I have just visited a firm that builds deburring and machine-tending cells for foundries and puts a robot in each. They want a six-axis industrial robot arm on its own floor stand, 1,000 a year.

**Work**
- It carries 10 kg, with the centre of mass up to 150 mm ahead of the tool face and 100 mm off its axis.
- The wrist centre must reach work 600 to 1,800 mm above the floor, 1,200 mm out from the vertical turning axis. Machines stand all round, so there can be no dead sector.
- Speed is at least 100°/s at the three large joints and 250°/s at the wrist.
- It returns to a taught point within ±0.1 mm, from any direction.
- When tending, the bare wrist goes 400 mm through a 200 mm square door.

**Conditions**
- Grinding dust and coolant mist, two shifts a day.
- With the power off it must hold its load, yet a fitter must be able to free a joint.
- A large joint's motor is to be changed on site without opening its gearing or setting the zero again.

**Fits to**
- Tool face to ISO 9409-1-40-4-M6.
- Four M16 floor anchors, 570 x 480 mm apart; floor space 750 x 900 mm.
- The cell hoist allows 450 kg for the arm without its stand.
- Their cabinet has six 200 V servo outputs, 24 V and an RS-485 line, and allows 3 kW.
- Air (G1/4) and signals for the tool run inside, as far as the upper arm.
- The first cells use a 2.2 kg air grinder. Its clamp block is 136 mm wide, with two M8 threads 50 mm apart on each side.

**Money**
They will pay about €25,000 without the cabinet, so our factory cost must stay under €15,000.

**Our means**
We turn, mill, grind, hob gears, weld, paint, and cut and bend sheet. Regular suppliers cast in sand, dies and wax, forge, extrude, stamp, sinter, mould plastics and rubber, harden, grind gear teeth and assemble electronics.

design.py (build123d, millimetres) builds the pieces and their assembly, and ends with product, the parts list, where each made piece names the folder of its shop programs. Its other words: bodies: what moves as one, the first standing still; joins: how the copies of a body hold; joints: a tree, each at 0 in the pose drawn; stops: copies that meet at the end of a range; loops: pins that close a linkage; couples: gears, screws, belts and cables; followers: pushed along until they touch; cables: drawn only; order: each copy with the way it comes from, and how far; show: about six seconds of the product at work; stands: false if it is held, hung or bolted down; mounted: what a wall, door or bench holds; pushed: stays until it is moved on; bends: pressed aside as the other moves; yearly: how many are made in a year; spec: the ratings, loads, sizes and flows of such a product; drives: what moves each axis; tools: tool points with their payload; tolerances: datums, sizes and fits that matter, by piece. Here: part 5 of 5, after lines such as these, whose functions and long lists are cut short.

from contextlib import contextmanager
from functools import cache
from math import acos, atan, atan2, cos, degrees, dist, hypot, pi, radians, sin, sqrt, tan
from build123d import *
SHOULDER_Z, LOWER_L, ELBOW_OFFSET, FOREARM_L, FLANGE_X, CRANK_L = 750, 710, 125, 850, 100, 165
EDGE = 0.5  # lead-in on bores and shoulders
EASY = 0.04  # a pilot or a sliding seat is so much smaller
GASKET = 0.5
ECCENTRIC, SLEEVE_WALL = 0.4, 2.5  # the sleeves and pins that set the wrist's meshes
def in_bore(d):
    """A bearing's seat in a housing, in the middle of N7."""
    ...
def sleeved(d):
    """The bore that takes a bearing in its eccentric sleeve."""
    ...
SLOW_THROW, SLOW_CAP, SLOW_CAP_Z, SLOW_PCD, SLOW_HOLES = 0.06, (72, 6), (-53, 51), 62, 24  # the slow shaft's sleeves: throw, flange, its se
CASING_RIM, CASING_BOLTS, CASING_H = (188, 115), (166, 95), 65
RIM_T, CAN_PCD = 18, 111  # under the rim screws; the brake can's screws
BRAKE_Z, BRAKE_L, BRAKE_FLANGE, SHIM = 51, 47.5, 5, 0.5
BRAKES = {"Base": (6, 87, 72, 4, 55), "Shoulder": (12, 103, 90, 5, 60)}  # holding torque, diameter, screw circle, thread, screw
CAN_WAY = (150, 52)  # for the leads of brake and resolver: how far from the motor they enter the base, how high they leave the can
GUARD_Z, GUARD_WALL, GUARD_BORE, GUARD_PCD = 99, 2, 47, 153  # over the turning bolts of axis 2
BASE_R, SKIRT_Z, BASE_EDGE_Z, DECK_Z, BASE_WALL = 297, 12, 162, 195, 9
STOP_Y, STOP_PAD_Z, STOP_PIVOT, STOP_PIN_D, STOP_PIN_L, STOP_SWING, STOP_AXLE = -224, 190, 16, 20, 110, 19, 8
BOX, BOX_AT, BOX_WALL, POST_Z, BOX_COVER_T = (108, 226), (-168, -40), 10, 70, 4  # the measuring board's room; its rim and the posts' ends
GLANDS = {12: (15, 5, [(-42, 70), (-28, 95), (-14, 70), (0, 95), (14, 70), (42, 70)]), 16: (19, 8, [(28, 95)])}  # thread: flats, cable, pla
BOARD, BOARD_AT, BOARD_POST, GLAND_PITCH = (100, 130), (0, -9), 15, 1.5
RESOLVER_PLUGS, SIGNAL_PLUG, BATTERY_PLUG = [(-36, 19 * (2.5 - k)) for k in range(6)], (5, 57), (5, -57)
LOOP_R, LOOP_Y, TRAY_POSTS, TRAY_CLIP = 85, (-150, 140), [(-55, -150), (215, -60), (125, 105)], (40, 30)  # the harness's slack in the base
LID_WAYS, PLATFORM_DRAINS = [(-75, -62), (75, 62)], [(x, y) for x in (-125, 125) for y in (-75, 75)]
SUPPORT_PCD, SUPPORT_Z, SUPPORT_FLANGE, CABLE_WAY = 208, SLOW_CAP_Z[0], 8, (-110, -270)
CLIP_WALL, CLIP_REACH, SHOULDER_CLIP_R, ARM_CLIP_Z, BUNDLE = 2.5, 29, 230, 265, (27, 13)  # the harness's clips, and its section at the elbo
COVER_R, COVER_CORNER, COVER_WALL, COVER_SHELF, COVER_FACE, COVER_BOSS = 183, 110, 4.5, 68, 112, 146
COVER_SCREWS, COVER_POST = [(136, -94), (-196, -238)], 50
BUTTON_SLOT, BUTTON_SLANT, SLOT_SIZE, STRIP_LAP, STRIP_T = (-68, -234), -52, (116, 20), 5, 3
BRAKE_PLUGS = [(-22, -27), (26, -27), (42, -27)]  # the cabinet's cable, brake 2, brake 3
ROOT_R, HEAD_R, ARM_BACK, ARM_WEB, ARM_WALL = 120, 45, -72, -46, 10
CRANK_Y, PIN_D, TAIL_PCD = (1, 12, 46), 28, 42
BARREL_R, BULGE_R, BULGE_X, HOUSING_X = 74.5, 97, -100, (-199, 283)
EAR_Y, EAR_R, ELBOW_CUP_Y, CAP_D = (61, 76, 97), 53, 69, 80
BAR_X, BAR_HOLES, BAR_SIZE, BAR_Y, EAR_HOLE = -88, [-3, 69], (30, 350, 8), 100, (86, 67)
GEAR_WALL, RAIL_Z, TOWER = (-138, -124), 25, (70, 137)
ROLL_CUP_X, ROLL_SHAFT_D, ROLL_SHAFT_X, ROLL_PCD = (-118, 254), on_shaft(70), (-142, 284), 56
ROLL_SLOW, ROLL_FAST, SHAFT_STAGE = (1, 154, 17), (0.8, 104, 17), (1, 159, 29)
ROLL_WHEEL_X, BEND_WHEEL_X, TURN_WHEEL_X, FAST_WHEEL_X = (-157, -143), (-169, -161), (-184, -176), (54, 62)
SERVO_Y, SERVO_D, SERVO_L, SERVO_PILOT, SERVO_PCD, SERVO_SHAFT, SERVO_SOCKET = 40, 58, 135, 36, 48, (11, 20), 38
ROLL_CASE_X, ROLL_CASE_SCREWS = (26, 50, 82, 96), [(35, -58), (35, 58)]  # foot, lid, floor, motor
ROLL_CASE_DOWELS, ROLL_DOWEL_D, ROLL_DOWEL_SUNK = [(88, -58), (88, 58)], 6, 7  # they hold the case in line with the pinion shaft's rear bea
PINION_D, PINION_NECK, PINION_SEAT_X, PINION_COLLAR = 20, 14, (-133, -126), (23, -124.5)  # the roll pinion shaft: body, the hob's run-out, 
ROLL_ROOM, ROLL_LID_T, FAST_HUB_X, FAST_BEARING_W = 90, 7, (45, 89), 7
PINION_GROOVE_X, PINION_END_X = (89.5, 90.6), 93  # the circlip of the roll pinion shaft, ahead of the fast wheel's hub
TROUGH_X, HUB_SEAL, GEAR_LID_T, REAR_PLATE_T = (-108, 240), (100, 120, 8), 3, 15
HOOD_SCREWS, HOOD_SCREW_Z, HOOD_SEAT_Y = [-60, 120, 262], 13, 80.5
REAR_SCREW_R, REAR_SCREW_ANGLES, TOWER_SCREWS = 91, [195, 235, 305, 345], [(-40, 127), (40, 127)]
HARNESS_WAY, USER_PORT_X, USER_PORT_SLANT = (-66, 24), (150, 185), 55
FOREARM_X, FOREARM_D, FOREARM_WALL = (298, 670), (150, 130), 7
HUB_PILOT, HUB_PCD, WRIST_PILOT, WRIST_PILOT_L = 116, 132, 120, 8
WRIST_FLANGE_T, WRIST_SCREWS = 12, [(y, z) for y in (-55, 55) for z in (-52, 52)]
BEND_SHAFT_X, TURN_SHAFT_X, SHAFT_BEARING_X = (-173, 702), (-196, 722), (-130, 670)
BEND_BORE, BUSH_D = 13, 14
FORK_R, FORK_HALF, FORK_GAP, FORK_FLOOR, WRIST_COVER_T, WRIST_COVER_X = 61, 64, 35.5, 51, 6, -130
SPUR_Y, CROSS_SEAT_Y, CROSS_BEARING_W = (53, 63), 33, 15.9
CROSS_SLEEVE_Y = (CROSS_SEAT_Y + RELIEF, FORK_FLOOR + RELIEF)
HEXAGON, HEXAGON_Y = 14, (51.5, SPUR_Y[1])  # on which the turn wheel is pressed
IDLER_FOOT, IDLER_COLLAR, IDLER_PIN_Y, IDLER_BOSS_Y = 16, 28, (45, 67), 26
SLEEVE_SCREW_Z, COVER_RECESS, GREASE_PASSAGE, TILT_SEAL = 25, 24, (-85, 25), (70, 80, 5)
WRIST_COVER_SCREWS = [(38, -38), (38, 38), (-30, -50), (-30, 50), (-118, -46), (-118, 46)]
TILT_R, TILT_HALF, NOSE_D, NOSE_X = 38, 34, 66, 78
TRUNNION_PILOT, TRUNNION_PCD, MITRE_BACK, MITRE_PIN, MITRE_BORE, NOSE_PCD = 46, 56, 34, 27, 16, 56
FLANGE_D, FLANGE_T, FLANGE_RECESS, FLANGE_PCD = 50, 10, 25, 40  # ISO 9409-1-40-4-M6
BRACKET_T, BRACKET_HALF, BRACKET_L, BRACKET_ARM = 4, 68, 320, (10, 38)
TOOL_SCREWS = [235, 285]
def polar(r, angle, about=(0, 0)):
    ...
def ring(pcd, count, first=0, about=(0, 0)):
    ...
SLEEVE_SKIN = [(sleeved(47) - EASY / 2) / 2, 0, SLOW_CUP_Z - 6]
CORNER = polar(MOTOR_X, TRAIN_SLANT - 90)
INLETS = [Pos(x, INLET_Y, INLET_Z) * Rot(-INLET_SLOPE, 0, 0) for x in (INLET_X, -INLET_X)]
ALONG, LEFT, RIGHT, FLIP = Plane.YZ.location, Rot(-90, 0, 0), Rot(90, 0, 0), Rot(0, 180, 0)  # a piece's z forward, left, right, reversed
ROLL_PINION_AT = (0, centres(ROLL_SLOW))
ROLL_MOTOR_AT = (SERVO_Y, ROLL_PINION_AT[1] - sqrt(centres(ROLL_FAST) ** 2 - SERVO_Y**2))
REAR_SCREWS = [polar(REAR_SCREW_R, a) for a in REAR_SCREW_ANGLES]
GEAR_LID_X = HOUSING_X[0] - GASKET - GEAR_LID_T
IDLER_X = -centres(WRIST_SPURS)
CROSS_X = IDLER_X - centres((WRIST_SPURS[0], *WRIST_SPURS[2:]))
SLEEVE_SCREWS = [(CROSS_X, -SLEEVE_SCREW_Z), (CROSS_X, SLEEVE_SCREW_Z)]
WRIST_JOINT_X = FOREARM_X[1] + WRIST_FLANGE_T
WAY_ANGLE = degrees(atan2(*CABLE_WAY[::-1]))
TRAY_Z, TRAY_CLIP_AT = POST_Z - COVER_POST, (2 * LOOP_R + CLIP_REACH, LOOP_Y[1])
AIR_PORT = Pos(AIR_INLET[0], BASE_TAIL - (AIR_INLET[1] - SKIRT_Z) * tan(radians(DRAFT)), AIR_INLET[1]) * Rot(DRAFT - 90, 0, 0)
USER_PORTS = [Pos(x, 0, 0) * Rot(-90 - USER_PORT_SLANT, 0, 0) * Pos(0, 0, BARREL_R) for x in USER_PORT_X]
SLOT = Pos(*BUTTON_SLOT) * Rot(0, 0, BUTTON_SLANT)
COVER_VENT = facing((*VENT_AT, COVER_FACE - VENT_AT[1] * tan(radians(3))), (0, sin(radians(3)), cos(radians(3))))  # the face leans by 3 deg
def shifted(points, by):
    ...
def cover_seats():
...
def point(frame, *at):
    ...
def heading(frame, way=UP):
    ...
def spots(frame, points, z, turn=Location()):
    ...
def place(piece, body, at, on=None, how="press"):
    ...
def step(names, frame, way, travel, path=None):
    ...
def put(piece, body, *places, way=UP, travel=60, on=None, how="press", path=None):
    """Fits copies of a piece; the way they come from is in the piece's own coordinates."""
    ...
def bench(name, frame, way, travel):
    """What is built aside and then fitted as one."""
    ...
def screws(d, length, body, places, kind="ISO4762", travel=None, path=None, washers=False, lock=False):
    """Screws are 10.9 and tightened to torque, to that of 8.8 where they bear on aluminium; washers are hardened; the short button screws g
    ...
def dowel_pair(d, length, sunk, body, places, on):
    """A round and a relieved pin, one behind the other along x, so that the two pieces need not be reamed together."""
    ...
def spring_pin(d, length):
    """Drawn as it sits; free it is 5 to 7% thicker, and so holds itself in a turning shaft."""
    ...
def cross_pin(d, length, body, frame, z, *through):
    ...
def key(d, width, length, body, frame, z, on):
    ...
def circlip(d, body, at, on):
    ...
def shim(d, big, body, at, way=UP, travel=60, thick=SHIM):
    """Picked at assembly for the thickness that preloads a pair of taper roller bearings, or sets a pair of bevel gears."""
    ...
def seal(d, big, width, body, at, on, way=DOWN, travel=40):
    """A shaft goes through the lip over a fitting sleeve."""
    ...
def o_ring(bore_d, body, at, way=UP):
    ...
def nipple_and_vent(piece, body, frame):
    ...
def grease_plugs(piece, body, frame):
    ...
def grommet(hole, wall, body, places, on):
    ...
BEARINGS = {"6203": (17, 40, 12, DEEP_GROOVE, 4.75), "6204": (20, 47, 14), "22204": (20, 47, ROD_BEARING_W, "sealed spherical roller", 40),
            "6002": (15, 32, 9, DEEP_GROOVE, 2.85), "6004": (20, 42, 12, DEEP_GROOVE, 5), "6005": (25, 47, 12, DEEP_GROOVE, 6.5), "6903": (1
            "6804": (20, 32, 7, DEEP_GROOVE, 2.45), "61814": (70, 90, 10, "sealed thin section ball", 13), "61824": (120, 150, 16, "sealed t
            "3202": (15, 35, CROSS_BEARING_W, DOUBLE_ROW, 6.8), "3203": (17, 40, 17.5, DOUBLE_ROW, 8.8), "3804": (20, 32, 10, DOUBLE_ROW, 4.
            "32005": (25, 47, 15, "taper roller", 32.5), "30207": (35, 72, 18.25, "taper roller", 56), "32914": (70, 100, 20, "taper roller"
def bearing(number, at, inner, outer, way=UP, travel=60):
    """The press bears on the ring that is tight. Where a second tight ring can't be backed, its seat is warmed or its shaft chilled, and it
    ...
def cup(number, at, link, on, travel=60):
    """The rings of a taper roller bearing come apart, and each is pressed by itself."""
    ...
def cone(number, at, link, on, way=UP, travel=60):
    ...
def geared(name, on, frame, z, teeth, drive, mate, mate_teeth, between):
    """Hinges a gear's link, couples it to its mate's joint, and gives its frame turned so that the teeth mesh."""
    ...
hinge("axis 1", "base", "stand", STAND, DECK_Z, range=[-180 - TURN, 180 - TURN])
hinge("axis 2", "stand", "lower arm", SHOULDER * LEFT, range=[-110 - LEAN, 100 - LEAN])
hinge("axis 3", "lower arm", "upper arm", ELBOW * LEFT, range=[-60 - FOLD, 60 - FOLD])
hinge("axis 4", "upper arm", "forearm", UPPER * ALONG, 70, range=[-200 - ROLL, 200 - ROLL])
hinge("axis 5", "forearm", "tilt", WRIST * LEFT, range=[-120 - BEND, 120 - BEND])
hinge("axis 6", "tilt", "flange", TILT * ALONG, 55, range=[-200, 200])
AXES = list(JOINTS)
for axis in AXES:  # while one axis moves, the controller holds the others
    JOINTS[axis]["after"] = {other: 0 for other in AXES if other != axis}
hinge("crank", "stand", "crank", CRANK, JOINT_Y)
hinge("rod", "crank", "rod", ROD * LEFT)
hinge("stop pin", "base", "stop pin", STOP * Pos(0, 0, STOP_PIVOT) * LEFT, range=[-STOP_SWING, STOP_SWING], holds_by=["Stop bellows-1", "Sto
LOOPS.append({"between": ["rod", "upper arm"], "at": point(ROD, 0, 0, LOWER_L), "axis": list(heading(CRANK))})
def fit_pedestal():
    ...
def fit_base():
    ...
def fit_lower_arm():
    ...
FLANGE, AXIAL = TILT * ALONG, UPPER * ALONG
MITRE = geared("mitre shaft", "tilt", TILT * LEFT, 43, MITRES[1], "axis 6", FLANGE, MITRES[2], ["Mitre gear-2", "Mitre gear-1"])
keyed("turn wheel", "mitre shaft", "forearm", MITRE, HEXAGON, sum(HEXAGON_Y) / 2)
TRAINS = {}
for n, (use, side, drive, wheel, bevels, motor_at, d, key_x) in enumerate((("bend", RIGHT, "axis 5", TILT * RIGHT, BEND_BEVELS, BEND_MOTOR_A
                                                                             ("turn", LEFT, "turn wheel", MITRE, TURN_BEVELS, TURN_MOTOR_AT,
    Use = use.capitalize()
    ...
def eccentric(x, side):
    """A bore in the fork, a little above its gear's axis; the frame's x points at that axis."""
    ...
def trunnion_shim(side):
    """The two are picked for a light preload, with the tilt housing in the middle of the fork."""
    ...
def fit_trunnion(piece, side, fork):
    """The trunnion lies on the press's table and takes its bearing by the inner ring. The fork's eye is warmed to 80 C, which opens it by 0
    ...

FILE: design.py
def fit_wrist():
    """On each side the idler's pin is set first, then the cross shaft's sleeve, and last the bevels' shims. Trunnions and nose cap sit on flange sealant."""
    fork = put("Wrist fork", "forearm", WRIST)
    for n, (use, at) in enumerate(TRAINS.items(), 1):
        link, shaft = f"{use} cross shaft", f"Cross shaft-{n}"
        seal(*TILT_SEAL, "forearm", WRIST * at["side"] * Pos(0, 0, FORK_GAP), fork, UP)
        shim(28, sleeved(35), "forearm", eccentric(CROSS_X, at["side"]) * Pos(0, 0, CROSS_SEAT_Y - SHIM))
        bearing("3202", at["cross"] * Pos(0, 0, CROSS_SEAT_Y), (link, shaft), ("forearm", None))
        shim(25, 35, "forearm", at["cross"] * Pos(0, 0, CROSS_SEAT_Y + CROSS_BEARING_W))
        put("Cross sleeve", "forearm", eccentric(CROSS_X, at["side"]) * Pos(0, 0, CROSS_SLEEVE_Y[0]))
        clamps = spots(WRIST * Pos(0, 0, ECCENTRIC) * at["side"], SLEEVE_SCREWS, CROSS_SLEEVE_Y[1])
        put("Sleeve washer", "forearm", *clamps)
        screws(5, 12, "forearm", [clamp * Pos(0, 0, 2) for clamp in clamps], "ISO7380")
        crown = put(f"{use.capitalize()} crown gear", link, at["cross"], path=[(0, 0, -4), tuple(heading(at["cross"].inverse() * WRIST, (-130, 0, 0)))])
        put("Cross shaft", link, at["cross"])
        cross_pin(4, 24, link, at["cross"], CROWN_PIN_Y, shaft, crown)
    with bench("tilt unit", WRIST, (1, 0, 0), 120):
        put("Tilt housing", "tilt", TILT)
        with bench("flange unit", FLANGE, UP, 80):
            flange = put("Tool flange", "flange", FLANGE)
            with bench("nose", FLANGE, DOWN, 80):
                seal(28, 40, 7, "tilt", FLANGE * Pos(0, 0, NOSE_X + 6) * FLIP, put("Nose cap", "tilt", FLANGE))
            shim(37, 47, "tilt", FLANGE * Pos(0, 0, NOSE_X - 2), DOWN, 70)
            bearing("6204", FLANGE * Pos(0, 0, NOSE_X - 16), ("flange", flange), ("tilt", None), DOWN, 70)
            put("Flange spacer", "flange", FLANGE, way=DOWN)
            bearing("6204", FLANGE * Pos(0, 0, MITRE_BACK), ("flange", flange), ("tilt", None), DOWN)
            shim(37, 47, "tilt", FLANGE * Pos(0, 0, MITRE_BACK - SHIM), DOWN)
            mitre = put("Mitre gear", "flange", FLANGE, way=DOWN, on=flange)
            cross_pin(5, 30, "flange", FLANGE, MITRE_PIN, flange, mitre)
        screws(3, 12, "tilt", spots(FLANGE, ring(NOSE_PCD, 6, 30), NOSE_X + 6))
        grease_plugs("Tilt housing", "tilt", TILT)
    trunnion_shim(RIGHT)
    fit_trunnion("Bend wheel", RIGHT, fork)
    screws(5, 20, "tilt", spots(TILT * RIGHT, ring(TRUNNION_PCD, 6, 30), TILT_HALF + 12))
    trunnion_shim(LEFT)
    with bench("mitre unit", MITRE, UP, 70):
        shaft = put("Mitre shaft", "mitre shaft", MITRE)
        bearing("3203", MITRE * Pos(0, 0, MITRE_BACK), ("mitre shaft", shaft), ("tilt", "Turn trunnion-1"), DOWN)
        fit_trunnion("Turn trunnion", LEFT, fork)
        put("Turn wheel", "turn wheel", MITRE)
        put(bought("Wheel washer", "large washer ISO 7093 M6, 6.4 x 18 x 1.6", make_sleeve, 18, 1.6, 6.4, 0, **STEEL, grams=2.8), "mitre shaft", MITRE * Pos(0, 0, HEXAGON_Y[1]))
        screws(6, 12, "mitre shaft", [MITRE * Pos(0, 0, HEXAGON_Y[1] + 1.6)], "ISO7380")
        mitre = put("Mitre gear", "mitre shaft", MITRE, way=DOWN, on=shaft)
        cross_pin(5, 30, "mitre shaft", MITRE, MITRE_PIN, shaft, mitre)
    screws(5, 16, "tilt", spots(TILT * LEFT, ring(TRUNNION_PCD, 6, 30), TILT_HALF + 8))
    for use, at in TRAINS.items():
        seat, cover = eccentric(IDLER_X, at["side"]), WRIST * at["side"] * Pos(0, 0, FORK_HALF + GASKET)
        pin = put("Idler pin", "forearm", seat * Pos(ECCENTRIC, 0), on=fork, how="glue")
        screws(10, 40, "forearm", [seat * Pos(0, 0, IDLER_PIN_Y[1])], "ISO4017", lock=True)
        with bench(f"{use} idler", at["idler"], UP, 40):
            bearing("3804", at["idler"] * Pos(0, 0, SPUR_Y[0]), ("forearm", pin), (f"{use} idler", put("Idler", f"{use} idler", at["idler"])))
        put("Wrist gasket", "forearm", cover * Pos(0, 0, -GASKET))
        put("Wrist cover", "forearm", cover)
        screws(4, 12, "forearm", spots(cover, WRIST_COVER_SCREWS, 4))
        grease_plugs("Wrist cover", "forearm", cover)


def fit_forearm():
    axial, bend, turn = FOREARM * ALONG, TRAINS["bend"], TRAINS["turn"]
    tube = put("Forearm", "forearm", axial)
    with bench("long shafts", axial, UP, 900):
        hollow = put("Bend shaft", "bend shaft", bend["shaft"])
        put("Shaft bush", "bend shaft", bend["shaft"] * Pos(0, 0, BEND_SHAFT_X[1]), on=hollow)
        put("Shaft bush", "bend shaft", bend["shaft"] * Pos(0, 0, BEND_SHAFT_X[0]) * FLIP, on=hollow)
        bearing("6004", bend["shaft"] * Pos(0, 0, SHAFT_BEARING_X[1]), ("bend shaft", hollow), ("forearm", tube))
        put("Bend bevel pinion", "bend shaft", bend["bevel"], way=DOWN)
        for side in (LEFT, RIGHT):
            put(spring_pin(4, 8), "bend shaft", bend["bevel"] * Pos(0, 0, BEVEL_PINS[0]) * side * Pos(0, 0, BEND_BORE / 2), travel=13, on=hollow)
        with bench("centre shaft", axial, UP, 920):
            centre = put("Turn shaft", "turn shaft", turn["shaft"])
            pinion = put("Turn bevel pinion", "turn shaft", turn["bevel"], way=DOWN)
            cross_pin(3, 16, "turn shaft", turn["bevel"], BEVEL_PINS[1], centre, pinion)
    o_ring(WRIST_PILOT, "forearm", axial * Pos(0, 0, WRIST_JOINT_X + WRIST_PILOT_L / 2))
    with bench("roll shaft", axial, DOWN, 520):
        shaft = put("Roll shaft", "forearm", axial)
        cone("32914", axial * Pos(0, 0, ROLL_CUP_X[1]), "forearm", shaft)
        put("Roll hub", "forearm", axial, travel=40)
        screws(6, 30, "forearm", spots(axial, ring(ROLL_PCD, 8, 22.5), FOREARM_X[0] + 4), washers=True)
    screws(6, 20, "forearm", spots(axial, ring(HUB_PCD, 8, 22.5), ROLL_SHAFT_X[1] + 7, FLIP))
    bearing("6004", bend["shaft"] * Pos(0, 0, ROLL_SHAFT_X[0]), ("bend shaft", hollow), ("forearm", shaft), DOWN, 80)


def fit_wrist_motor(n, pinion, motor, rotor, wall):
    link = f"rotor {n}"
    with bench(f"motor {n}", motor, DOWN, 65):
        names = [place("Wrist motor", "upper arm", motor), place("Wrist motor rotor", link, rotor)]
        step(names, motor, UP, 0)
        cross_pin(3, 16, link, rotor, 12, names[1], put(pinion, link, rotor))
    screws(4, 20, "upper arm", spots(motor, ring(SERVO_PCD, 4, 45), wall), travel=90)
    return names

def fit_upper_arm():
    arm, motors = "upper arm", {}
    pinion = geared("roll pinion shaft", arm, AXIAL * Pos(*ROLL_PINION_AT), -20, ROLL_SLOW[2], "axis 4", FOREARM * ALONG, ROLL_SLOW[1], ["Roll pinion shaft-1", "Roll wheel-1"])
    motor = AXIAL * Pos(*ROLL_MOTOR_AT, ROLL_CASE_X[3]) * FLIP
    rotor = geared("rotor 4", arm, motor, -10, ROLL_FAST[2], "roll pinion shaft", pinion, ROLL_FAST[1], ["Roll motor pinion-1", "Roll fast wheel-1"])
    with bench(arm, UPPER, UP, 250):
        housing = put("Upper housing", arm, UPPER)
        put("Cable bush", arm, UPPER * Pos(*HARNESS_WAY, -76), way=DOWN, travel=30, on=housing)
        for piece, port in zip(("Air port", "User socket"), USER_PORTS):
            put(piece, arm, UPPER * port, travel=25)
        rear, front = AXIAL * Pos(0, 0, ROLL_CUP_X[0]) * FLIP, AXIAL * Pos(0, 0, ROLL_CUP_X[1])
        for at_seal, at_cup in ((AXIAL * Pos(0, 0, TROUGH_X[0]) * FLIP, rear), (AXIAL * Pos(0, 0, TROUGH_X[1] + 1), front)):
            seal(70, 90, 7, arm, at_seal, housing, UP, 100)
            cup("32914", at_cup, arm, housing, 90)
        seal(*HUB_SEAL, arm, AXIAL * Pos(0, 0, HOUSING_X[1] - EDGE) * FLIP, housing)
        nipple_and_vent("Upper housing", arm, UPPER)
        with bench("forearm", AXIAL, UP, 500):
            fit_forearm()
        cone("32914", rear, "forearm", "Roll shaft-1", travel=90)
        for n, (use, at) in enumerate(TRAINS.items(), 5):
            motors[n] = fit_wrist_motor(n, f"{use.capitalize()} motor pinion", at["motor"], at["rotor"], GEAR_WALL[1] - GEAR_WALL[0])
        dowel_pair(ROLL_DOWEL_D, 2 * ROLL_DOWEL_SUNK, ROLL_DOWEL_SUNK, arm, spots(UPPER, ROLL_CASE_DOWELS, RAIL_Z - ROLL_DOWEL_SUNK, Rot(0, 0, 90)), housing)
        with bench("roll gear case", UPPER, UP, 130):
            put("Roll gear case", arm, AXIAL)
            motors[4] = fit_wrist_motor(4, "Roll motor pinion", motor, rotor, ROLL_CASE_X[3] - ROLL_CASE_X[2])
            with bench("roll fast wheel", AXIAL, DOWN, 70):
                wheel = put("Roll fast wheel", "roll pinion shaft", pinion)
                for x, way in ((FAST_HUB_X[0], DOWN), (FAST_HUB_X[1] - FAST_BEARING_W, UP)):
                    bearing("6903", pinion * Pos(0, 0, x), ("roll pinion shaft", wheel), (arm, None), way)
            put("Roll case lid", arm, AXIAL, way=DOWN)  # on flange sealant, like the three motors
            screws(4, 12, arm, spots(AXIAL, ROLL_LID_SCREWS, ROLL_CASE_X[1] - ROLL_LID_T + 4, FLIP), travel=60)
            grease_plugs("Roll gear case", arm, AXIAL)
        screws(8, 25, arm, spots(UPPER, ROLL_CASE_SCREWS, RAIL_Z + 9), travel=140)
        with bench("roll pinion shaft", AXIAL, DOWN, 300):
            shaft = put("Roll pinion shaft", "roll pinion shaft", pinion)
            key(10, 3, 16, "roll pinion shaft", pinion, FAST_WHEEL_X[1] + 4, shaft)
            bearing("6804", pinion * Pos(0, 0, PINION_SEAT_X[0]), ("roll pinion shaft", shaft), (arm, housing), DOWN, 40)
        circlip(10, "roll pinion shaft", pinion * Pos(0, 0, PINION_GROOVE_X[0] + 0.05), shaft)  # through the hole in the case's front
        key(20, 4, 16, "bend shaft", TRAINS["bend"]["shaft"], BEND_KEY_X, "Bend shaft-1")
        key(10, 3, 14, "turn shaft", TRAINS["turn"]["shaft"], TURN_KEY_X, "Turn shaft-1")
        shim(70, 90, "forearm", AXIAL * Pos(0, 0, GEAR_WALL[0] - SHIM), DOWN)
        put("Roll wheel", "forearm", FOREARM * ALONG, way=DOWN, travel=80)
        screws(6, 20, "forearm", spots(FOREARM * ALONG, ring(ROLL_PCD, 8, 22.5), ROLL_WHEEL_X[0] + 7, FLIP), travel=80)
        for use, d, groove in (("bend", 20, BEND_WHEEL_X[0]), ("turn", 10, TURN_SHAFT_X[0] + 4)):
            at = TRAINS[use]["shaft"]
            put(f"{use.capitalize()} drive wheel", f"{use} drive wheel", at, way=DOWN, travel=70)
            circlip(d, f"{use} shaft", at * Pos(0, 0, groove - 0.05) * FLIP, f"{use.capitalize()} shaft-1")
        put("Gear lid gasket", arm, AXIAL * Pos(0, 0, HOUSING_X[0] - GASKET), way=DOWN)
        put("Gear lid", arm, AXIAL * Pos(0, 0, GEAR_LID_X), way=DOWN)
        screws(5, 12, arm, spots(AXIAL, TOWER_SCREWS, GEAR_LID_X, FLIP), "ISO7380")
        grease_plugs("Upper housing", arm, UPPER)
    shaft = put("Elbow shaft", "lower arm", ELBOW * LEFT, travel=200, on="Lower arm-1")
    for side in (LEFT, RIGHT):
        seal(35, 62, 7, arm, ELBOW * side * Pos(0, 0, EAR_Y[0] + 0.5), housing, UP)
        cup("30207", ELBOW * side * Pos(0, 0, ELBOW_CUP_Y), arm, housing)
        cone("30207", ELBOW * side * Pos(0, 0, ELBOW_CUP_Y), "lower arm", shaft)
        put("Elbow lock nut", "lower arm", ELBOW * side * Pos(0, 0, ELBOW_CUP_Y + BEARINGS["30207"][2]))
        put("Elbow cap", arm, ELBOW * side * Pos(0, 0, EAR_Y[2] - 7), on=housing)
    tail = ELBOW * Pos(-CRANK_L, 0, 0) * LEFT
    put("Tail sleeve", arm, tail, way=DOWN)
    screws(5, 16, arm, spots(tail, ring(TAIL_PCD, 3, 90), -EAR_Y[1] - 6, FLIP))
    put("Tail pin", arm, tail, travel=180)
    put(PIN_NUT, arm, tail * Pos(0, 0, -EAR_Y[1] - 6) * FLIP)
    with bench("wrist", AXIAL, UP, 80):
        fit_wrist()
    for pair, way in ((WRIST_SCREWS[:2], 1), (WRIST_SCREWS[2:], -1)):
        screws(8, 30, "forearm", spots(FOREARM * ALONG, pair, FOREARM_X[1], FLIP), path=[(0, 0, 35), (way * 350, 0, 0)], washers=True)
    return motors


def fit_covers():
    """Flange sealant closes the rims of the brake can and the shoulder covers, and lies under their screws' heads; silicone fills the can's two grommets round the leads."""
    can = put("Brake can", "base", CAN, path=[(0, 0, 52), (200, 0, 0)])
    grommet(14, 6, "base", [CAN * Pos(41.8, 0, CAN_WAY[1]) * ALONG], can)
    grommet(14, BASE_WALL, "base", [CAN * Pos(CAN_WAY[0], 0, -CASING_H - 10 - BASE_WALL)], "Base-1")
    for x, y in ring(CAN_PCD, 3, 60):
        screws(4, 12, "base", [CAN * Pos(x, y, 6)], path=[(0, 0, 16), (x / 4, y / 4, 0), (*polar(330, -60 + 80 * (1 if y > -x * sqrt(3) else -1)), 0)])
    put("Hood", "upper arm", UPPER, travel=160)
    for side in (1, -1):
        screws(5, 12, "upper arm", [UPPER * Pos(x, side * HOOD_SEAT_Y, HOOD_SCREW_Z) * Rot(-90 * side, 0, 0) for x in HOOD_SCREWS], "ISO7380")
    put("Rear plate", "upper arm", AXIAL * Pos(0, 0, GEAR_LID_X - REAR_PLATE_T), way=DOWN)
    screws(5, 30, "upper arm", spots(AXIAL, REAR_SCREWS, GEAR_LID_X - REAR_PLATE_T, FLIP), "ISO7380")
    for (n, side), strip in zip(SIDES.items(), ("Blank strip", "Button strip")):
        seats = [side * Pos(x, y, z) for (x, y), z in zip(COVER_SCREWS, cover_seats())]
        put("Cover post", "stand", *[seat * Pos(0, 0, -COVER_POST) for seat in seats])
        with bench(f"cover {n}", side, UP, 130):
            cover = put("Shoulder cover", "stand", side)
            put(strip, "stand", side * SLOT * Pos(0, 0, COVER_SHELF - COVER_WALL - STRIP_T), way=DOWN, travel=70, on=cover, how="glue")
            put("Filter vent", "stand", side * COVER_VENT, travel=20)
        screws(6, 12, "stand", [seat * Pos(0, 0, 5) for seat in seats], "ISO7380")
    bar = ELBOW * RIGHT * Pos(BAR_X, 0, 0)
    holes, boss_y = [(0, z) for z in BAR_HOLES], EAR_Y[1] + 4
    put(bought("Bar spacer", "steel spacer sleeve 8.4 x 16 x 20", make_sleeve, 16, BAR_Y - boss_y, 8.4, **STEEL, grams=23), "upper arm", *spots(bar, holes, boss_y))
    put("Hose bar", "upper arm", bar * Pos(0, 0, BAR_Y))
    screws(8, 40, "upper arm", spots(bar, holes, BAR_Y + BAR_SIZE[2]))


def fit_tool():
    put("Tool bracket", "flange", FLANGE * Pos(0, 0, FLANGE_X))
    screws(6, 12, "flange", spots(FLANGE, ring(FLANGE_PCD, 4, 45), FLANGE_X + BRACKET_T), "ISO7380")
    with bench("tool", TILT, UP, 300):
        put("Air grinder", "flange", TILT)
        BENCHES[-1].append({"put": [place("Tool sleeve", "flange", TILT)], "in_place": "tied"})
    for side in (1, -1):
        screws(8, 16, "flange", [TILT * Pos(FLANGE_X + sum(BRACKET_ARM) / 2, side * (BRACKET_HALF + BRACKET_T), z) * Rot(-90 * side, 0, 0) for z in TOOL_SCREWS], "ISO7380")


fit_pedestal()
fit_base()
fit_lower_arm()
WRIST_MOTORS = fit_upper_arm()
fit_covers()
fit_tool()



def run(link, frame, *stations, aside=0):
    """Points of a cable: each station is a place, a heading and, where cables lie side by side, the way across them."""
    return [[link, point(frame, *(Vector(at) + Vector(*side).normalized() * aside if side else at)), list(heading(frame, along).normalized())] for at, along, *side in stations]


def back(points):
    return [[link, at, [-v for v in along]] for link, at, along in points[::-1]]


def cable(d, *runs, finish="black rubber"):
    CABLES.append({"d": d, "finish": finish, "through": sum(runs, [])})


CABLES, X, Y = [], (1, 0, 0), (0, 1, 0)
HALVES = {2: STAND, 3: STAND * Rot(0, 0, 180)}
LID_WAY_R, LID_WAY_ANGLE = hypot(*LID_WAYS[0]), degrees(atan2(*LID_WAYS[0][::-1]))
BOARD_FRAME, BUTTON_FRAME = PLACES["Measuring board"][0], PLACES["Brake release board"][0]


def from_inlet(k, x, y):
    return run("base", BASE * INLETS[k], ((x, y, 15), DOWN), ((x, y, -18), DOWN))


def round_tray(row, aside):
    """From the clip, round the U on the tray, and up to the foot of the hollow shaft."""
    (turn, start), z, r = LOOP_Y, TRAY_Z + CLIP_WALL + TRAY_CLIP[1] / 2 + row, LOOP_R - aside
    return run("base", BASE, *[((LOOP_R + r, y, z), (0, -1, 0)) for y in (start + 10, start - 10, turn)], ((LOOP_R, turn - r, z), (-1, 0, 0)),
               *[((aside, y, z), Y) for y in (turn, -65)], ((aside, -row, 102), UP))


def from_power_inlet(pin, row, aside):
    return from_inlet(0, *pin) + round_tray(row, aside)


def across_base(row, aside):
    """In front of the motor of axis 1, from the signal side to the clip."""
    return run("base", BASE, *[((x, y - aside, 33 + row), X) for x, y in ((-70, 172), (125, 195))]) + round_tray(row, aside)


def out_of_box(plug, gland):
    """From a plug of the measuring board, in a bow, down through its gland."""
    start, end = Vector(shifted([plug], BOARD_AT)[0]), Vector(gland)
    top, reach = BOX_COVER_T + BOARD_POST, end - start
    crown = (start + end) / 2 + Vector(0, 0, top + 12 + min(reach.length / 2, 42))
    return run("base", BOX_COVER, *[((start.X, start.Y, top + z), UP) for z in (2, 12)], (tuple(crown), tuple(reach)), *[((*gland, z), DOWN) for z in (top + 12, 0, -17)])


def from_board(n):
    return out_of_box(RESOLVER_PLUGS[n - 1], GLANDS[12][2][n - 1])


def from_board_up(n, row, aside):
    x, y = shifted(GLANDS[12][2], BOX_AT)[n - 1]
    return from_board(n) + run("base", BASE, ((x, y + 26, 23), Y)) + across_base(row, aside)


def through_stand(n, row, aside):
    """Up the hollow shaft of axis 1, in its liner, and out of the platform's lid on the side of gearbox n."""
    frame = HALVES[n] * Rot(0, 0, LID_WAY_ANGLE)
    return run("stand", frame, ((row, aside, 300), UP), ((34 + row / 2, aside, 352 - row), (5, 0, 2)), ((LID_WAY_R - 6 + row, aside, 388 - row / 2), (3, 0, 4)))


def into_gearbox(n, x, y):
    return run("stand", SIDES[n], *[((CABLE_WAY[0] + x, CABLE_WAY[1] + y, z), UP) for z in (-52, -30)])


def round_gearcase(n, aside):
    """Past the button board, and through the gap between gearcase and cover."""
    return run("stand", SIDES[n], ((-70, -318, 36), (3, -1, 2), Y), ((-10, -324, 56), X, Y), ((30, -314, 56), (2, 1, 0), Y), aside=aside)


def to_socket(n, link):
    return run(link, PLACES["Motor socket"][n - 1], ((48, 0, 24), (-1, 0, 0)))


def into_can(aside):
    r, z = CAN_WAY
    return run("base", CAN, ((r, aside, -92), UP), ((r, aside, -55), UP), ((60, aside, z), (-1, 0, 0)), ((42, aside, z), (-1, 0, 0)))


def round_elbow(outward, aside):
    """From the clip low in the shank, out under the head and round it to the bush. Of these 550, the 110 that the raised arm gives back
    bow forward inside the shank, at a radius of 50 or more."""
    x, y = HARNESS_WAY[0] - outward, HARNESS_WAY[1] + aside
    clipped, (behind, over) = ARM_WEB + ARM_WALL + CLIP_WALL + BUNDLE[1] / 2 - outward, polar(HEAD_R + 11 + outward, 218, ELBOW_AT)
    return (run("lower arm", LOWER, ((clipped, y, ARM_CLIP_Z - 8), UP), ((clipped, y, ARM_CLIP_Z + 8), UP), ((16 - outward, y, 500), UP))
            + run("upper arm", UPPER, ((behind, y, over), (cos(radians(128)), 0, sin(radians(128)))), ((x, y, -78), UP), ((x, y, -61), UP), ((HARNESS_WAY[0] + 27, y, -35 + outward), X)))


def to_upper_arm(aside):
    """The band of six cables: over the right-hand gearcase and its guard, and through the shaft of axis 2 into the lower arm."""
    radial, far = SIDES[2] * Rot(0, 0, WAY_ANGLE), hypot(*CABLE_WAY) - 7
    inward = (-1, 0, 0)
    return (run("stand", radial, ((far, 0, -55), UP, Y), ((far, 0, 22), UP, Y), ((far - 34, 0, 56), inward, Y), ((172, 0, 56), inward, Y), ((70, 0, GUARD_Z + 4), inward, Y),
                ((27, 0, GUARD_Z + 4), inward, Y), ((2, 0, 78), DOWN, Y), aside=aside)
            + run("lower arm", LOWER, ((0, -58, 0), Y, X), ((0, -16, 42), UP, X), ((0, -12, 130), UP, X), aside=aside))


def beside_band(aside):
    """The user's air hose and signal cable take the same way, in a second layer."""
    radial, far = SIDES[2] * Rot(0, 0, WAY_ANGLE), hypot(*CABLE_WAY) + 3
    inward = (-1, 0, 0)
    return (across_base(10, 13 + aside) + through_stand(2, 10, 13 + aside)
            + run("stand", radial, ((far, -10, -55), UP, Y), ((far, -10, 18), UP, Y), ((far - 48, -26.5, 56), inward, Y), ((172, -26.5, 56), inward, Y), ((70, -28, GUARD_Z + 4), inward, Y),
                  ((12, -26, GUARD_Z + 4), (-3, 1, 0), Y), ((-9, -11, 76), DOWN, Y), aside=aside)
            + run("lower arm", LOWER, ((0, -58, -8), Y, X), ((0, -8, 42), UP, X), ((0, -4, 130), UP, X), aside=aside))


# Axis 1, and what stays in the base
cable(9, from_inlet(0, -8, -30), run("base", BASE, ((170, 235, 60), (-1, -3, 0)), ((85, 135, 57), (-1, 0, 0))), to_socket(1, "base"))
cable(4, from_inlet(0, -8, 32), run("base", BASE, ((150, 340, 45), (-1, 1, 0)), ((0, 384, 60), (-1, 0, 0))), into_can(-3),
      run("base", CAN, ((0, -32, CAN_WAY[1]), (-1, 0, 0)), ((-28, -12, 34), DOWN)))
cable(5, from_board(1), run("base", BASE, ((BOX_AT[0] - 42, 56, 23), Y), ((-125, 290, 60), (0, 2, 1))), into_can(3), run("base", CAN, ((24, 3, 48), (-2, 0, -1)), ((17, 3, 44), (-2, 0, -1))))
cable(8, out_of_box(SIGNAL_PLUG, GLANDS[16][2][0]), run("base", BASE, ((-146, 90, 14), (-1, 4, 0)), ((-190, 220, 22), Y)), back(from_inlet(1, -6, -12)))
cable(3, run("base", BOARD_FRAME, ((*BATTERY_PLUG, 2), UP), ((*BATTERY_PLUG, 12), UP), ((BATTERY_PLUG[0], BATTERY_PLUG[1] - 13, 25), (0, -1, 0))),
      run("base", PLACES["Backup battery"][0], ((BATTERY_PLUG[0], 0, 24), DOWN)))
cable(3, from_inlet(0, 8, -32), run("base", BASE, ((190, 250, 62), (-1, -2, 0))), run("base", EARTH, ((0, 30, 2.4), (0, -1, 0)), ((0, 10, 2.4), (0, -1, 0))), finish="green plastic")

# Axes 2 and 3
for n, other, row, pin in ((2, 3, 10, (8, -14)), (3, 2, -10, (-8, 18))):
    sense = row / 10
    cable(9, from_power_inlet(pin, -row, 10 * sense), through_stand(other, 10, -10),
          run("stand", HALVES[n], ((150, 62, 418), (3, -1, 0)), ((190, -2, 398), (1, -6, 0))), to_socket(n, "stand"))
    cable(5, from_board_up(n, row, 2 * sense), through_stand(n, 10, 2), into_gearbox(n, 0, -10), round_gearcase(n, 0),
          run("stand", SIDES[n], ((*polar(62, 212, CORNER), 97), (*polar(1, 32), 1.4)), ((*polar(18.5, 212, CORNER), 113), (*polar(1, 32), 0))))

# The brakes' supply, and the leads of brakes 2 and 3
plugs = [run("stand", BUTTON_FRAME, ((*at, 0), DOWN), ((*at, -12), DOWN)) for at in BRAKE_PLUGS]
brakes = {n: round_gearcase(n, -6) + run("stand", SIDES[n], ((*polar(BRAKES["Shoulder"][1] / 2, 225, CORNER), 77), (1, 1, 0))) for n in SIDES}
cable(7, from_power_inlet((-8, -14), -10, -11), through_stand(3, 10, 11), into_gearbox(3, 0, 10), back(plugs[0]))
cable(4, plugs[1], back(into_gearbox(3, 14, 0)), run("stand", STAND, ((50, 28, 425), (-2, -1, -1)), ((0, 0, 410), (-2, -1, 0)), ((-50, -28, 425), (-2, -1, 1))), into_gearbox(2, 10, -16), brakes[2])
cable(4, plugs[2], run("stand", SIDES[3], ((-62, -310, 18), (1, -3, 0)), ((-36, -330, 30), (3, 0, 2))), brakes[3][1:])

# Axes 4, 5 and 6: a power and a resolver cable each
for n, middle, pin in ((5, -13, (-10, 2)), (4, 0, (0, 2)), (6, 13, (10, 2))):
    socket = PLACES["Wrist motor"][int(WRIST_MOTORS[n][0][-1]) - 1] * Pos(0, -SERVO_SOCKET, 11 - SERVO_L)
    for d, aside in ((7, -2.7), (5, 3.7)):
        start = from_power_inlet(pin, 0, middle + aside) if d == 7 else from_board_up(n, 0, middle + aside)
        trough = {4: [((120, 40, -22), X, Y)], 5: [((-4, -16, -40), (1, -6, 1), X), ((0, -45, 0), UP, (1, 1, 0))], 6: [((0, SERVO_Y, 5), UP, Y)]}[n]
        cable(d, start, through_stand(2, 0, middle + aside), to_upper_arm(middle + aside), round_elbow(3 if d == 7 else -3.5, middle * 7 / 13 - 3),
              run("upper arm", UPPER, *trough, aside=aside), run("upper arm", socket, ((-aside, 0, 0), Y)))

# The user's air and signals, from the base to the upper arm
for port, aside, start, finish in ((USER_PORTS[0], 3.2, run("base", BASE * AIR_PORT, ((0, 0, -5), DOWN), ((0, 0, -16), DOWN)), "blue plastic"),
                                   (USER_PORTS[1], -3.2, from_inlet(1, 8, 0), "black rubber")):
    cable(6, start, run("base", BASE, ((-125 + 3 * aside, 215, 40), (1, -3, 0))), beside_band(aside), round_elbow(aside, 10.5),
          run("upper arm", UPPER * port, ((-26, 0, -36 + aside), X), ((0, 0, -14), UP), ((0, 0, -5), UP)), finish=finish)


def copies(piece):
    shape = SHAPES[piece]()
    return [at * shape for at in PLACES[piece]]


if __name__ == "__main__":
    assembly = Compound(children=[
        *copies("Pedestal leg"),  # Pedestal leg
        *copies("Cross rail"),  # Cross rail
        *copies("Side rail"),  # Side rail
        *copies("Pedestal plate"),  # Pedestal plate
        *copies("Dowel pin 12x36"),  # Dowel pin 12x36
        *copies("Relieved dowel 12x36"),  # Relieved dowel 12x36
        *copies("Base"),  # Base
        *copies("Bearing 32920 outer ring"),  # Bearing 32920 outer ring
        *copies("Shaft seal 25"),  # Shaft seal 25
        *copies("Output wheel"),  # Output wheel
        *copies("Bearing 32920 inner ring"),  # Bearing 32920 inner ring
        *copies("Seal ring"),  # Seal ring
        *copies("Shim 100"),  # Shim 100
        *copies("Circlip 100"),  # Circlip 100
        *copies("Shaft seal 120"),  # Shaft seal 120
        *copies("Fast shaft"),  # Fast shaft
        *copies("Key 6x14"),  # Key 6x14
        *copies("Fast wheel"),  # Fast wheel
        *copies("Bearing 6203 inner ring"),  # Bearing 6203 inner ring
        *copies("Bearing 6203 outer ring"),  # Bearing 6203 outer ring
        *copies("Slow shaft"),  # Slow shaft
        *copies("Key 8x18"),  # Key 8x18
        *copies("Middle wheel"),  # Middle wheel
        *copies("Grease shield"),  # Grease shield
        *copies("Bearing 32005 inner ring"),  # Bearing 32005 inner ring
        *copies("Dowel pin 8x20"),  # Dowel pin 8x20
        *copies("Relieved dowel 8x20"),  # Relieved dowel 8x20
        *copies("Gear casing"),  # Gear casing
        *copies("Shaft seal 100"),  # Shaft seal 100
        *copies("Grease nipple"),  # Grease nipple
        *copies("Cap screw M6x10"),  # Cap screw M6x10
        *copies("Washer M10"),  # Washer M10
        *copies("Cap screw M10x40"),  # Cap screw M10x40
        *copies("Breather"),  # Breather
        *copies("Oil plug"),  # Oil plug
        *copies("Slow sleeve"),  # Slow sleeve
        *copies("Shim 37"),  # Shim 37
        *copies("Bearing 32005 outer ring"),  # Bearing 32005 outer ring
        *copies("O-ring 48"),  # O-ring 48
        *copies("Cap screw M5x16"),  # Cap screw M5x16
        *copies("Grease plug"),  # Grease plug
        *copies("Shim 37x0.2"),  # Shim 37x0.2
        *copies("Angled nipple"),  # Angled nipple
        *copies("Input shaft"),  # Input shaft
        *copies("Motor housing"),  # Motor housing
        *copies("Wave washer"),  # Wave washer
        *copies("Motor stator"),  # Motor stator
        *copies("Motor shaft"),  # Motor shaft
        *copies("Motor rotor"),  # Motor rotor
        *copies("Bearing 6004 inner ring"),  # Bearing 6004 inner ring
        *copies("Bearing 6004 outer ring"),  # Bearing 6004 outer ring
        *copies("Motor shield"),  # Motor shield
        *copies("Bearing 6005 inner ring"),  # Bearing 6005 inner ring
        *copies("Bearing 6005 outer ring"),  # Bearing 6005 outer ring
        *copies("Dowel pin 3x8"),  # Dowel pin 3x8
        *copies("Motor socket"),  # Motor socket
        *copies("Cap screw M8x120"),  # Cap screw M8x120
        *copies("Bearing 6002 inner ring"),  # Bearing 6002 inner ring
        *copies("Bearing 6002 outer ring"),  # Bearing 6002 outer ring
        *copies("Shaft seal 15"),  # Shaft seal 15
        *copies("Key 5x16"),  # Key 5x16
        *copies("Base brake body"),  # Base brake body
        *copies("Base brake disc"),  # Base brake disc
        *copies("Base resolver stator"),  # Base resolver stator
        *copies("Base resolver rotor"),  # Base resolver rotor
        *copies("Cap screw M4x55"),  # Cap screw M4x55
        *copies("Motor cap"),  # Motor cap
        *copies("Platform"),  # Platform
        *copies("Hexagon bolt M12x190"),  # Hexagon bolt M12x190
        *copies("Harness liner"),  # Harness liner
        *copies("Cap screw M4x12"),  # Cap screw M4x12
        *copies("Platform lid"),  # Platform lid
        *copies("Grommet 60x3"),  # Grommet 60x3
        *copies("Button screw M6x12 with thread lock"),  # Button screw M6x12 with thread lock
        *copies("Stop bracket"),  # Stop bracket
        *copies("Stop pin"),  # Stop pin
        *copies("Stop pivot"),  # Stop pivot
        *copies("Cap screw M8x25"),  # Cap screw M8x25
        *copies("Stop bellows"),  # Stop bellows
        *copies("Inlet socket"),  # Inlet socket

        *copies("Board cover"),  # Board cover
        *copies("Board gasket"),  # Board gasket
        *copies("Cable gland M12"),  # Cable gland M12
        *copies("Cable gland M16"),  # Cable gland M16
        *copies("Backup battery"),  # Backup battery
        *copies("Cap screw M4x6"),  # Cap screw M4x6
        *copies("Short post"),  # Short post
        *copies("Measuring board"),  # Measuring board
        *copies("Cap screw M4x10"),  # Cap screw M4x10
        *copies("Earth terminal"),  # Earth terminal
        *copies("Air port"),  # Air port
        *copies("Cover post"),  # Cover post
        *copies("Harness tray"),  # Harness tray
        *copies("Harness clip 40"),  # Harness clip 40
        *copies("Hatch cover"),  # Hatch cover
        *copies("Cap screw M20x110"),  # Cap screw M20x110
        *copies("Shoulder housing"),  # Shoulder housing
        *copies("Gearcase"),  # Gearcase
        *copies("Shoulder brake body"),  # Shoulder brake body
        *copies("Shoulder brake disc"),  # Shoulder brake disc
        *copies("Shoulder resolver stator"),  # Shoulder resolver stator
        *copies("Shoulder resolver rotor"),  # Shoulder resolver rotor
        *copies("Cap screw M5x60"),  # Cap screw M5x60
        *copies("Buffer post"),  # Buffer post
        *copies("Stop buffer"),  # Stop buffer
        *copies("Harness clip 54"),  # Harness clip 54
        *copies("Grommet 50x10"),  # Grommet 50x10
        *copies("Washer M12"),  # Washer M12
        *copies("Cap screw M12x55"),  # Cap screw M12x55
        *copies("Lower arm"),  # Lower arm
        *copies("Harness guard"),  # Harness guard
        *copies("Elbow buffer"),  # Elbow buffer
        *copies("Harness clip 27"),  # Harness clip 27
        *copies("Button screw M6x20 with thread lock"),  # Button screw M6x20 with thread lock
        *copies("Crank"),  # Crank
        *copies("Rod tube"),  # Rod tube
        *copies("Rod eye"),  # Rod eye
        *copies("Bearing 22204 inner ring"),  # Bearing 22204 inner ring
        *copies("Bearing 22204 outer ring"),  # Bearing 22204 outer ring
        *copies("Crank pin"),  # Crank pin
        *copies("Pin nut with thread lock"),  # Pin nut with thread lock
        *copies("Bearing support"),  # Bearing support
        *copies("Bearing 61824 inner ring"),  # Bearing 61824 inner ring
        *copies("Bearing 61824 outer ring"),  # Bearing 61824 outer ring
        *copies("Circlip 120"),  # Circlip 120
        *copies("Board post"),  # Board post
        *copies("Brake release board"),  # Brake release board
        *copies("Brake button"),  # Brake button
        *copies("Cap screw M3x12"),  # Cap screw M3x12
        *copies("Shaft cap"),  # Shaft cap
        *copies("Hexagon bolt M8x25 with thread lock"),  # Hexagon bolt M8x25 with thread lock
        *copies("Upper housing"),  # Upper housing
        *copies("Cable bush"),  # Cable bush
        *copies("User socket"),  # User socket
        *copies("Shaft seal 70"),  # Shaft seal 70
        *copies("Bearing 32914 outer ring"),  # Bearing 32914 outer ring
        *copies("Forearm"),  # Forearm
        *copies("Bend shaft"),  # Bend shaft
        *copies("Shaft bush"),  # Shaft bush
        *copies("Bend bevel pinion"),  # Bend bevel pinion
        *copies("Spring pin 4x8"),  # Spring pin 4x8
        *copies("Turn shaft"),  # Turn shaft
        *copies("Turn bevel pinion"),  # Turn bevel pinion
        *copies("Spring pin 3x16"),  # Spring pin 3x16
        *copies("O-ring 116"),  # O-ring 116
        *copies("Roll shaft"),  # Roll shaft
        *copies("Bearing 32914 inner ring"),  # Bearing 32914 inner ring
        *copies("Roll hub"),  # Roll hub
        *copies("Washer M6"),  # Washer M6
        *copies("Cap screw M6x30"),  # Cap screw M6x30
        *copies("Cap screw M6x20"),  # Cap screw M6x20
        *copies("Wrist motor"),  # Wrist motor
        *copies("Wrist motor rotor"),  # Wrist motor rotor
        *copies("Bend motor pinion"),  # Bend motor pinion
        *copies("Cap screw M4x20"),  # Cap screw M4x20
        *copies("Turn motor pinion"),  # Turn motor pinion
        *copies("Dowel pin 6x14"),  # Dowel pin 6x14
        *copies("Relieved dowel 6x14"),  # Relieved dowel 6x14
        *copies("Roll gear case"),  # Roll gear case
        *copies("Roll motor pinion"),  # Roll motor pinion
        *copies("Roll fast wheel"),  # Roll fast wheel
        *copies("Bearing 6903 inner ring"),  # Bearing 6903 inner ring
        *copies("Bearing 6903 outer ring"),  # Bearing 6903 outer ring
        *copies("Roll case lid"),  # Roll case lid
        *copies("Roll pinion shaft"),  # Roll pinion shaft
        *copies("Key 3x16"),  # Key 3x16
        *copies("Bearing 6804 inner ring"),  # Bearing 6804 inner ring
        *copies("Bearing 6804 outer ring"),  # Bearing 6804 outer ring
        *copies("Key 4x16"),  # Key 4x16
        *copies("Key 3x14"),  # Key 3x14
        *copies("Shim 70"),  # Shim 70
        *copies("Roll wheel"),  # Roll wheel
        *copies("Bend drive wheel"),  # Bend drive wheel
        *copies("Circlip 20"),  # Circlip 20
        *copies("Turn drive wheel"),  # Turn drive wheel
        *copies("Circlip 10"),  # Circlip 10
        *copies("Gear lid gasket"),  # Gear lid gasket
        *copies("Gear lid"),  # Gear lid
        *copies("Button screw M5x12 with thread lock"),  # Button screw M5x12 with thread lock
        *copies("Elbow shaft"),  # Elbow shaft
        *copies("Shaft seal 35"),  # Shaft seal 35
        *copies("Bearing 30207 outer ring"),  # Bearing 30207 outer ring
        *copies("Bearing 30207 inner ring"),  # Bearing 30207 inner ring
        *copies("Elbow lock nut"),  # Elbow lock nut
        *copies("Elbow cap"),  # Elbow cap
        *copies("Tail sleeve"),  # Tail sleeve
        *copies("Tail pin"),  # Tail pin
        *copies("Wrist fork"),  # Wrist fork
        *copies("Shaft seal 70x80"),  # Shaft seal 70x80
        *copies("Bearing 61814 inner ring"),  # Bearing 61814 inner ring
        *copies("Bearing 61814 outer ring"),  # Bearing 61814 outer ring
        *copies("Shim 28"),  # Shim 28
        *copies("Bearing 3202 inner ring"),  # Bearing 3202 inner ring
        *copies("Bearing 3202 outer ring"),  # Bearing 3202 outer ring
        *copies("Shim 25"),  # Shim 25
        *copies("Cross sleeve"),  # Cross sleeve
        *copies("Sleeve washer"),  # Sleeve washer
        *copies("Bend crown gear"),  # Bend crown gear
        *copies("Cross shaft"),  # Cross shaft
        *copies("Spring pin 4x24"),  # Spring pin 4x24
        *copies("Turn crown gear"),  # Turn crown gear
        *copies("Tilt housing"),  # Tilt housing
        *copies("Tool flange"),  # Tool flange
        *copies("Nose cap"),  # Nose cap
        *copies("Shaft seal 28"),  # Shaft seal 28
        *copies("Bearing 6204 inner ring"),  # Bearing 6204 inner ring
        *copies("Bearing 6204 outer ring"),  # Bearing 6204 outer ring
        *copies("Flange spacer"),  # Flange spacer
        *copies("Mitre gear"),  # Mitre gear
        *copies("Spring pin 5x30"),  # Spring pin 5x30
        *copies("Trunnion shim"),  # Trunnion shim
        *copies("Bend wheel"),  # Bend wheel
        *copies("Cap screw M5x20"),  # Cap screw M5x20
        *copies("Mitre shaft"),  # Mitre shaft
        *copies("Bearing 3203 inner ring"),  # Bearing 3203 inner ring
        *copies("Bearing 3203 outer ring"),  # Bearing 3203 outer ring
        *copies("Turn trunnion"),  # Turn trunnion
        *copies("Turn wheel"),  # Turn wheel
        *copies("Wheel washer"),  # Wheel washer
        *copies("Idler pin"),  # Idler pin
        *copies("Hexagon bolt M10x40 with thread lock"),  # Hexagon bolt M10x40 with thread lock
        *copies("Idler"),  # Idler
        *copies("Bearing 3804 inner ring"),  # Bearing 3804 inner ring
        *copies("Bearing 3804 outer ring"),  # Bearing 3804 outer ring
        *copies("Wrist gasket"),  # Wrist gasket
        *copies("Wrist cover"),  # Wrist cover
        *copies("Washer M8"),  # Washer M8
        *copies("Cap screw M8x30"),  # Cap screw M8x30
        *copies("Brake can"),  # Brake can
        *copies("Grommet 14x6"),  # Grommet 14x6
        *copies("Grommet 14x9"),  # Grommet 14x9
        *copies("Hood"),  # Hood
        *copies("Rear plate"),  # Rear plate
        *copies("Button screw M5x30 with thread lock"),  # Button screw M5x30 with thread lock
        *copies("Shoulder cover"),  # Shoulder cover
        *copies("Blank strip"),  # Blank strip
        *copies("Button strip"),  # Button strip
        *copies("Filter vent"),  # Filter vent
        *copies("Bar spacer"),  # Bar spacer
        *copies("Hose bar"),  # Hose bar
        *copies("Cap screw M8x40"),  # Cap screw M8x40
        *copies("Tool bracket"),  # Tool bracket
        *copies("Air grinder"),  # Air grinder
        *copies("Tool sleeve"),  # Tool sleeve
        *copies("Button screw M8x16 with thread lock"),  # Button screw M8x16 with thread lock
    ])

product = {
    "name": "Six-axis industrial robot arm",
    "yearly": 1000,
    "pieces": PIECES,
    "bodies": BODIES,
    "joins": JOINS,
    "joints": list(JOINTS.values()),
    "loops": LOOPS,
    "couples": COUPLES,
    "followers": [{"joint": "stop pin", "between": ["Stop pin-1", "Platform-1"], "pushed": True}],
    "stops": [{"joint": "stop pin", "at": at, "between": ["Stop pin-1", "Stop bracket-1"]} for at in (-STOP_SWING, STOP_SWING)],
    "bends": [["Stop bellows-1", "Stop pin-1"]],
    # The motors give 5.6 N m x 155.9 x 0.92 on the main axes, 1 N m x 55.4 x 0.92 on axis 4, and 1 N m x 58.1 x 0.85 on axes 5 and 6.
    # The drives' current limits set the peaks.
    "drives": [
        {"joint": "axis 1", "by": ["Motor stator-1", "Motor rotor-1"], "rated": 570, "peak": 1000, "speed": 115, "brake": True},
        {"joint": "axis 2", "by": ["Motor stator-2", "Motor rotor-2"], "rated": 800, "peak": 1600, "speed": 115, "brake": True},
        {"joint": "axis 3", "by": ["Motor stator-3", "Motor rotor-3"], "rated": 570, "peak": 900, "speed": 115, "brake": True, "with": "axis 2"},
        {"joint": "axis 4", "by": WRIST_MOTORS[4], "rated": 50, "peak": 130, "speed": 280, "brake": True},
        {"joint": "axis 5", "by": WRIST_MOTORS[5], "rated": 45, "peak": 100, "speed": 300, "brake": True, "with": "axis 4"},
        {"joint": "axis 6", "by": WRIST_MOTORS[6], "rated": 20, "peak": 40, "speed": 300, "brake": True, "with": "axis 4"},  # it turns with axis 5 too
    ],
    "tools": [{"on": "Tool flange-1", "at": point(FLANGE, 0, 0, FLANGE_X), "payload_kg": 10}],
    # Rails, from the cabinet, which fuses each and whose stop buttons drop the two motor contactors:
    #   200 V three-phase from six drives, by the power inlet: 7.5 A (16 A peak) to each of motors 1 to 3, 2 A (6 A peak) to each of motors 4 to 6
    #   earth, from the power inlet to its own screw in the base, and in each motor's cable, which also carries its thermistor's pair
    #   24 V, 3.8 A for the brakes, through a contact of each contactor, by the power inlet to the brake release board; the coils return to the earthed 0 V,
    #     so a chafed lead blows the fuse and the brakes close; the leads of brakes 1 and 4 to 6 come back in that cable and are bridged in the inlet
    #   24 V for the six release buttons, in the same cable, live only while the cabinet's key switch stands at service; with the power off, the keyed battery's plug
    #     in the power inlet feeds this line alone; a timer on the release board gives brakes 2 to 6 only 0.1 s a press
    #   24 V, 0.2 A for the measuring board, by the signal inlet, which also carries its RS-485 line and the user's signals
    #   3.6 V from the backup battery, which keeps the turn counters alive
    # Each resolver has a screened cable to the measuring board. The grinder's own air hose, which the user hangs from the hose bar, is taken off.
    "cables": CABLES,  # the blue one is the user's air hose, open from port to port
    "order": BENCHES[0],
    "show": [{"move": dict(zip(AXES, pose)), "seconds": 1.3} for pose in
             ((0, -25, -45, 0, -30, 0), (-110, -25, -55, 60, -45, -40), (-110, 25, -70, 0, 10, 0), (25, 25, -70, -45, 10, 45), (0, 0, 0, 0, 0, 0))],
    # The slow sleeve is turned to 52 h6 for its bored H7 seat, and its throw is held from that face
    "tolerances": {"Slow sleeve": {"general": "ISO 2768-mK", "datums": [[SLOW_CAP[0] / 2 - 1, 0, 0], SLEEVE_SKIN],
                                   "features": [{"at": SLEEVE_SKIN, "size": [0, EASY / 2], "ra": 0.8},
                                                {"at": [SLOW_THROW, 0, SLEEVE_SKIN[2]], "d": in_bore(47), "size": "JS7", "position": 0.02}]}},
    "stands": False,
    "mounted": ["Side rail-1", "Side rail-3"],
    "spec": {"grams": 370_000 + 135_000 + 4_000, "watts": 3000},
}
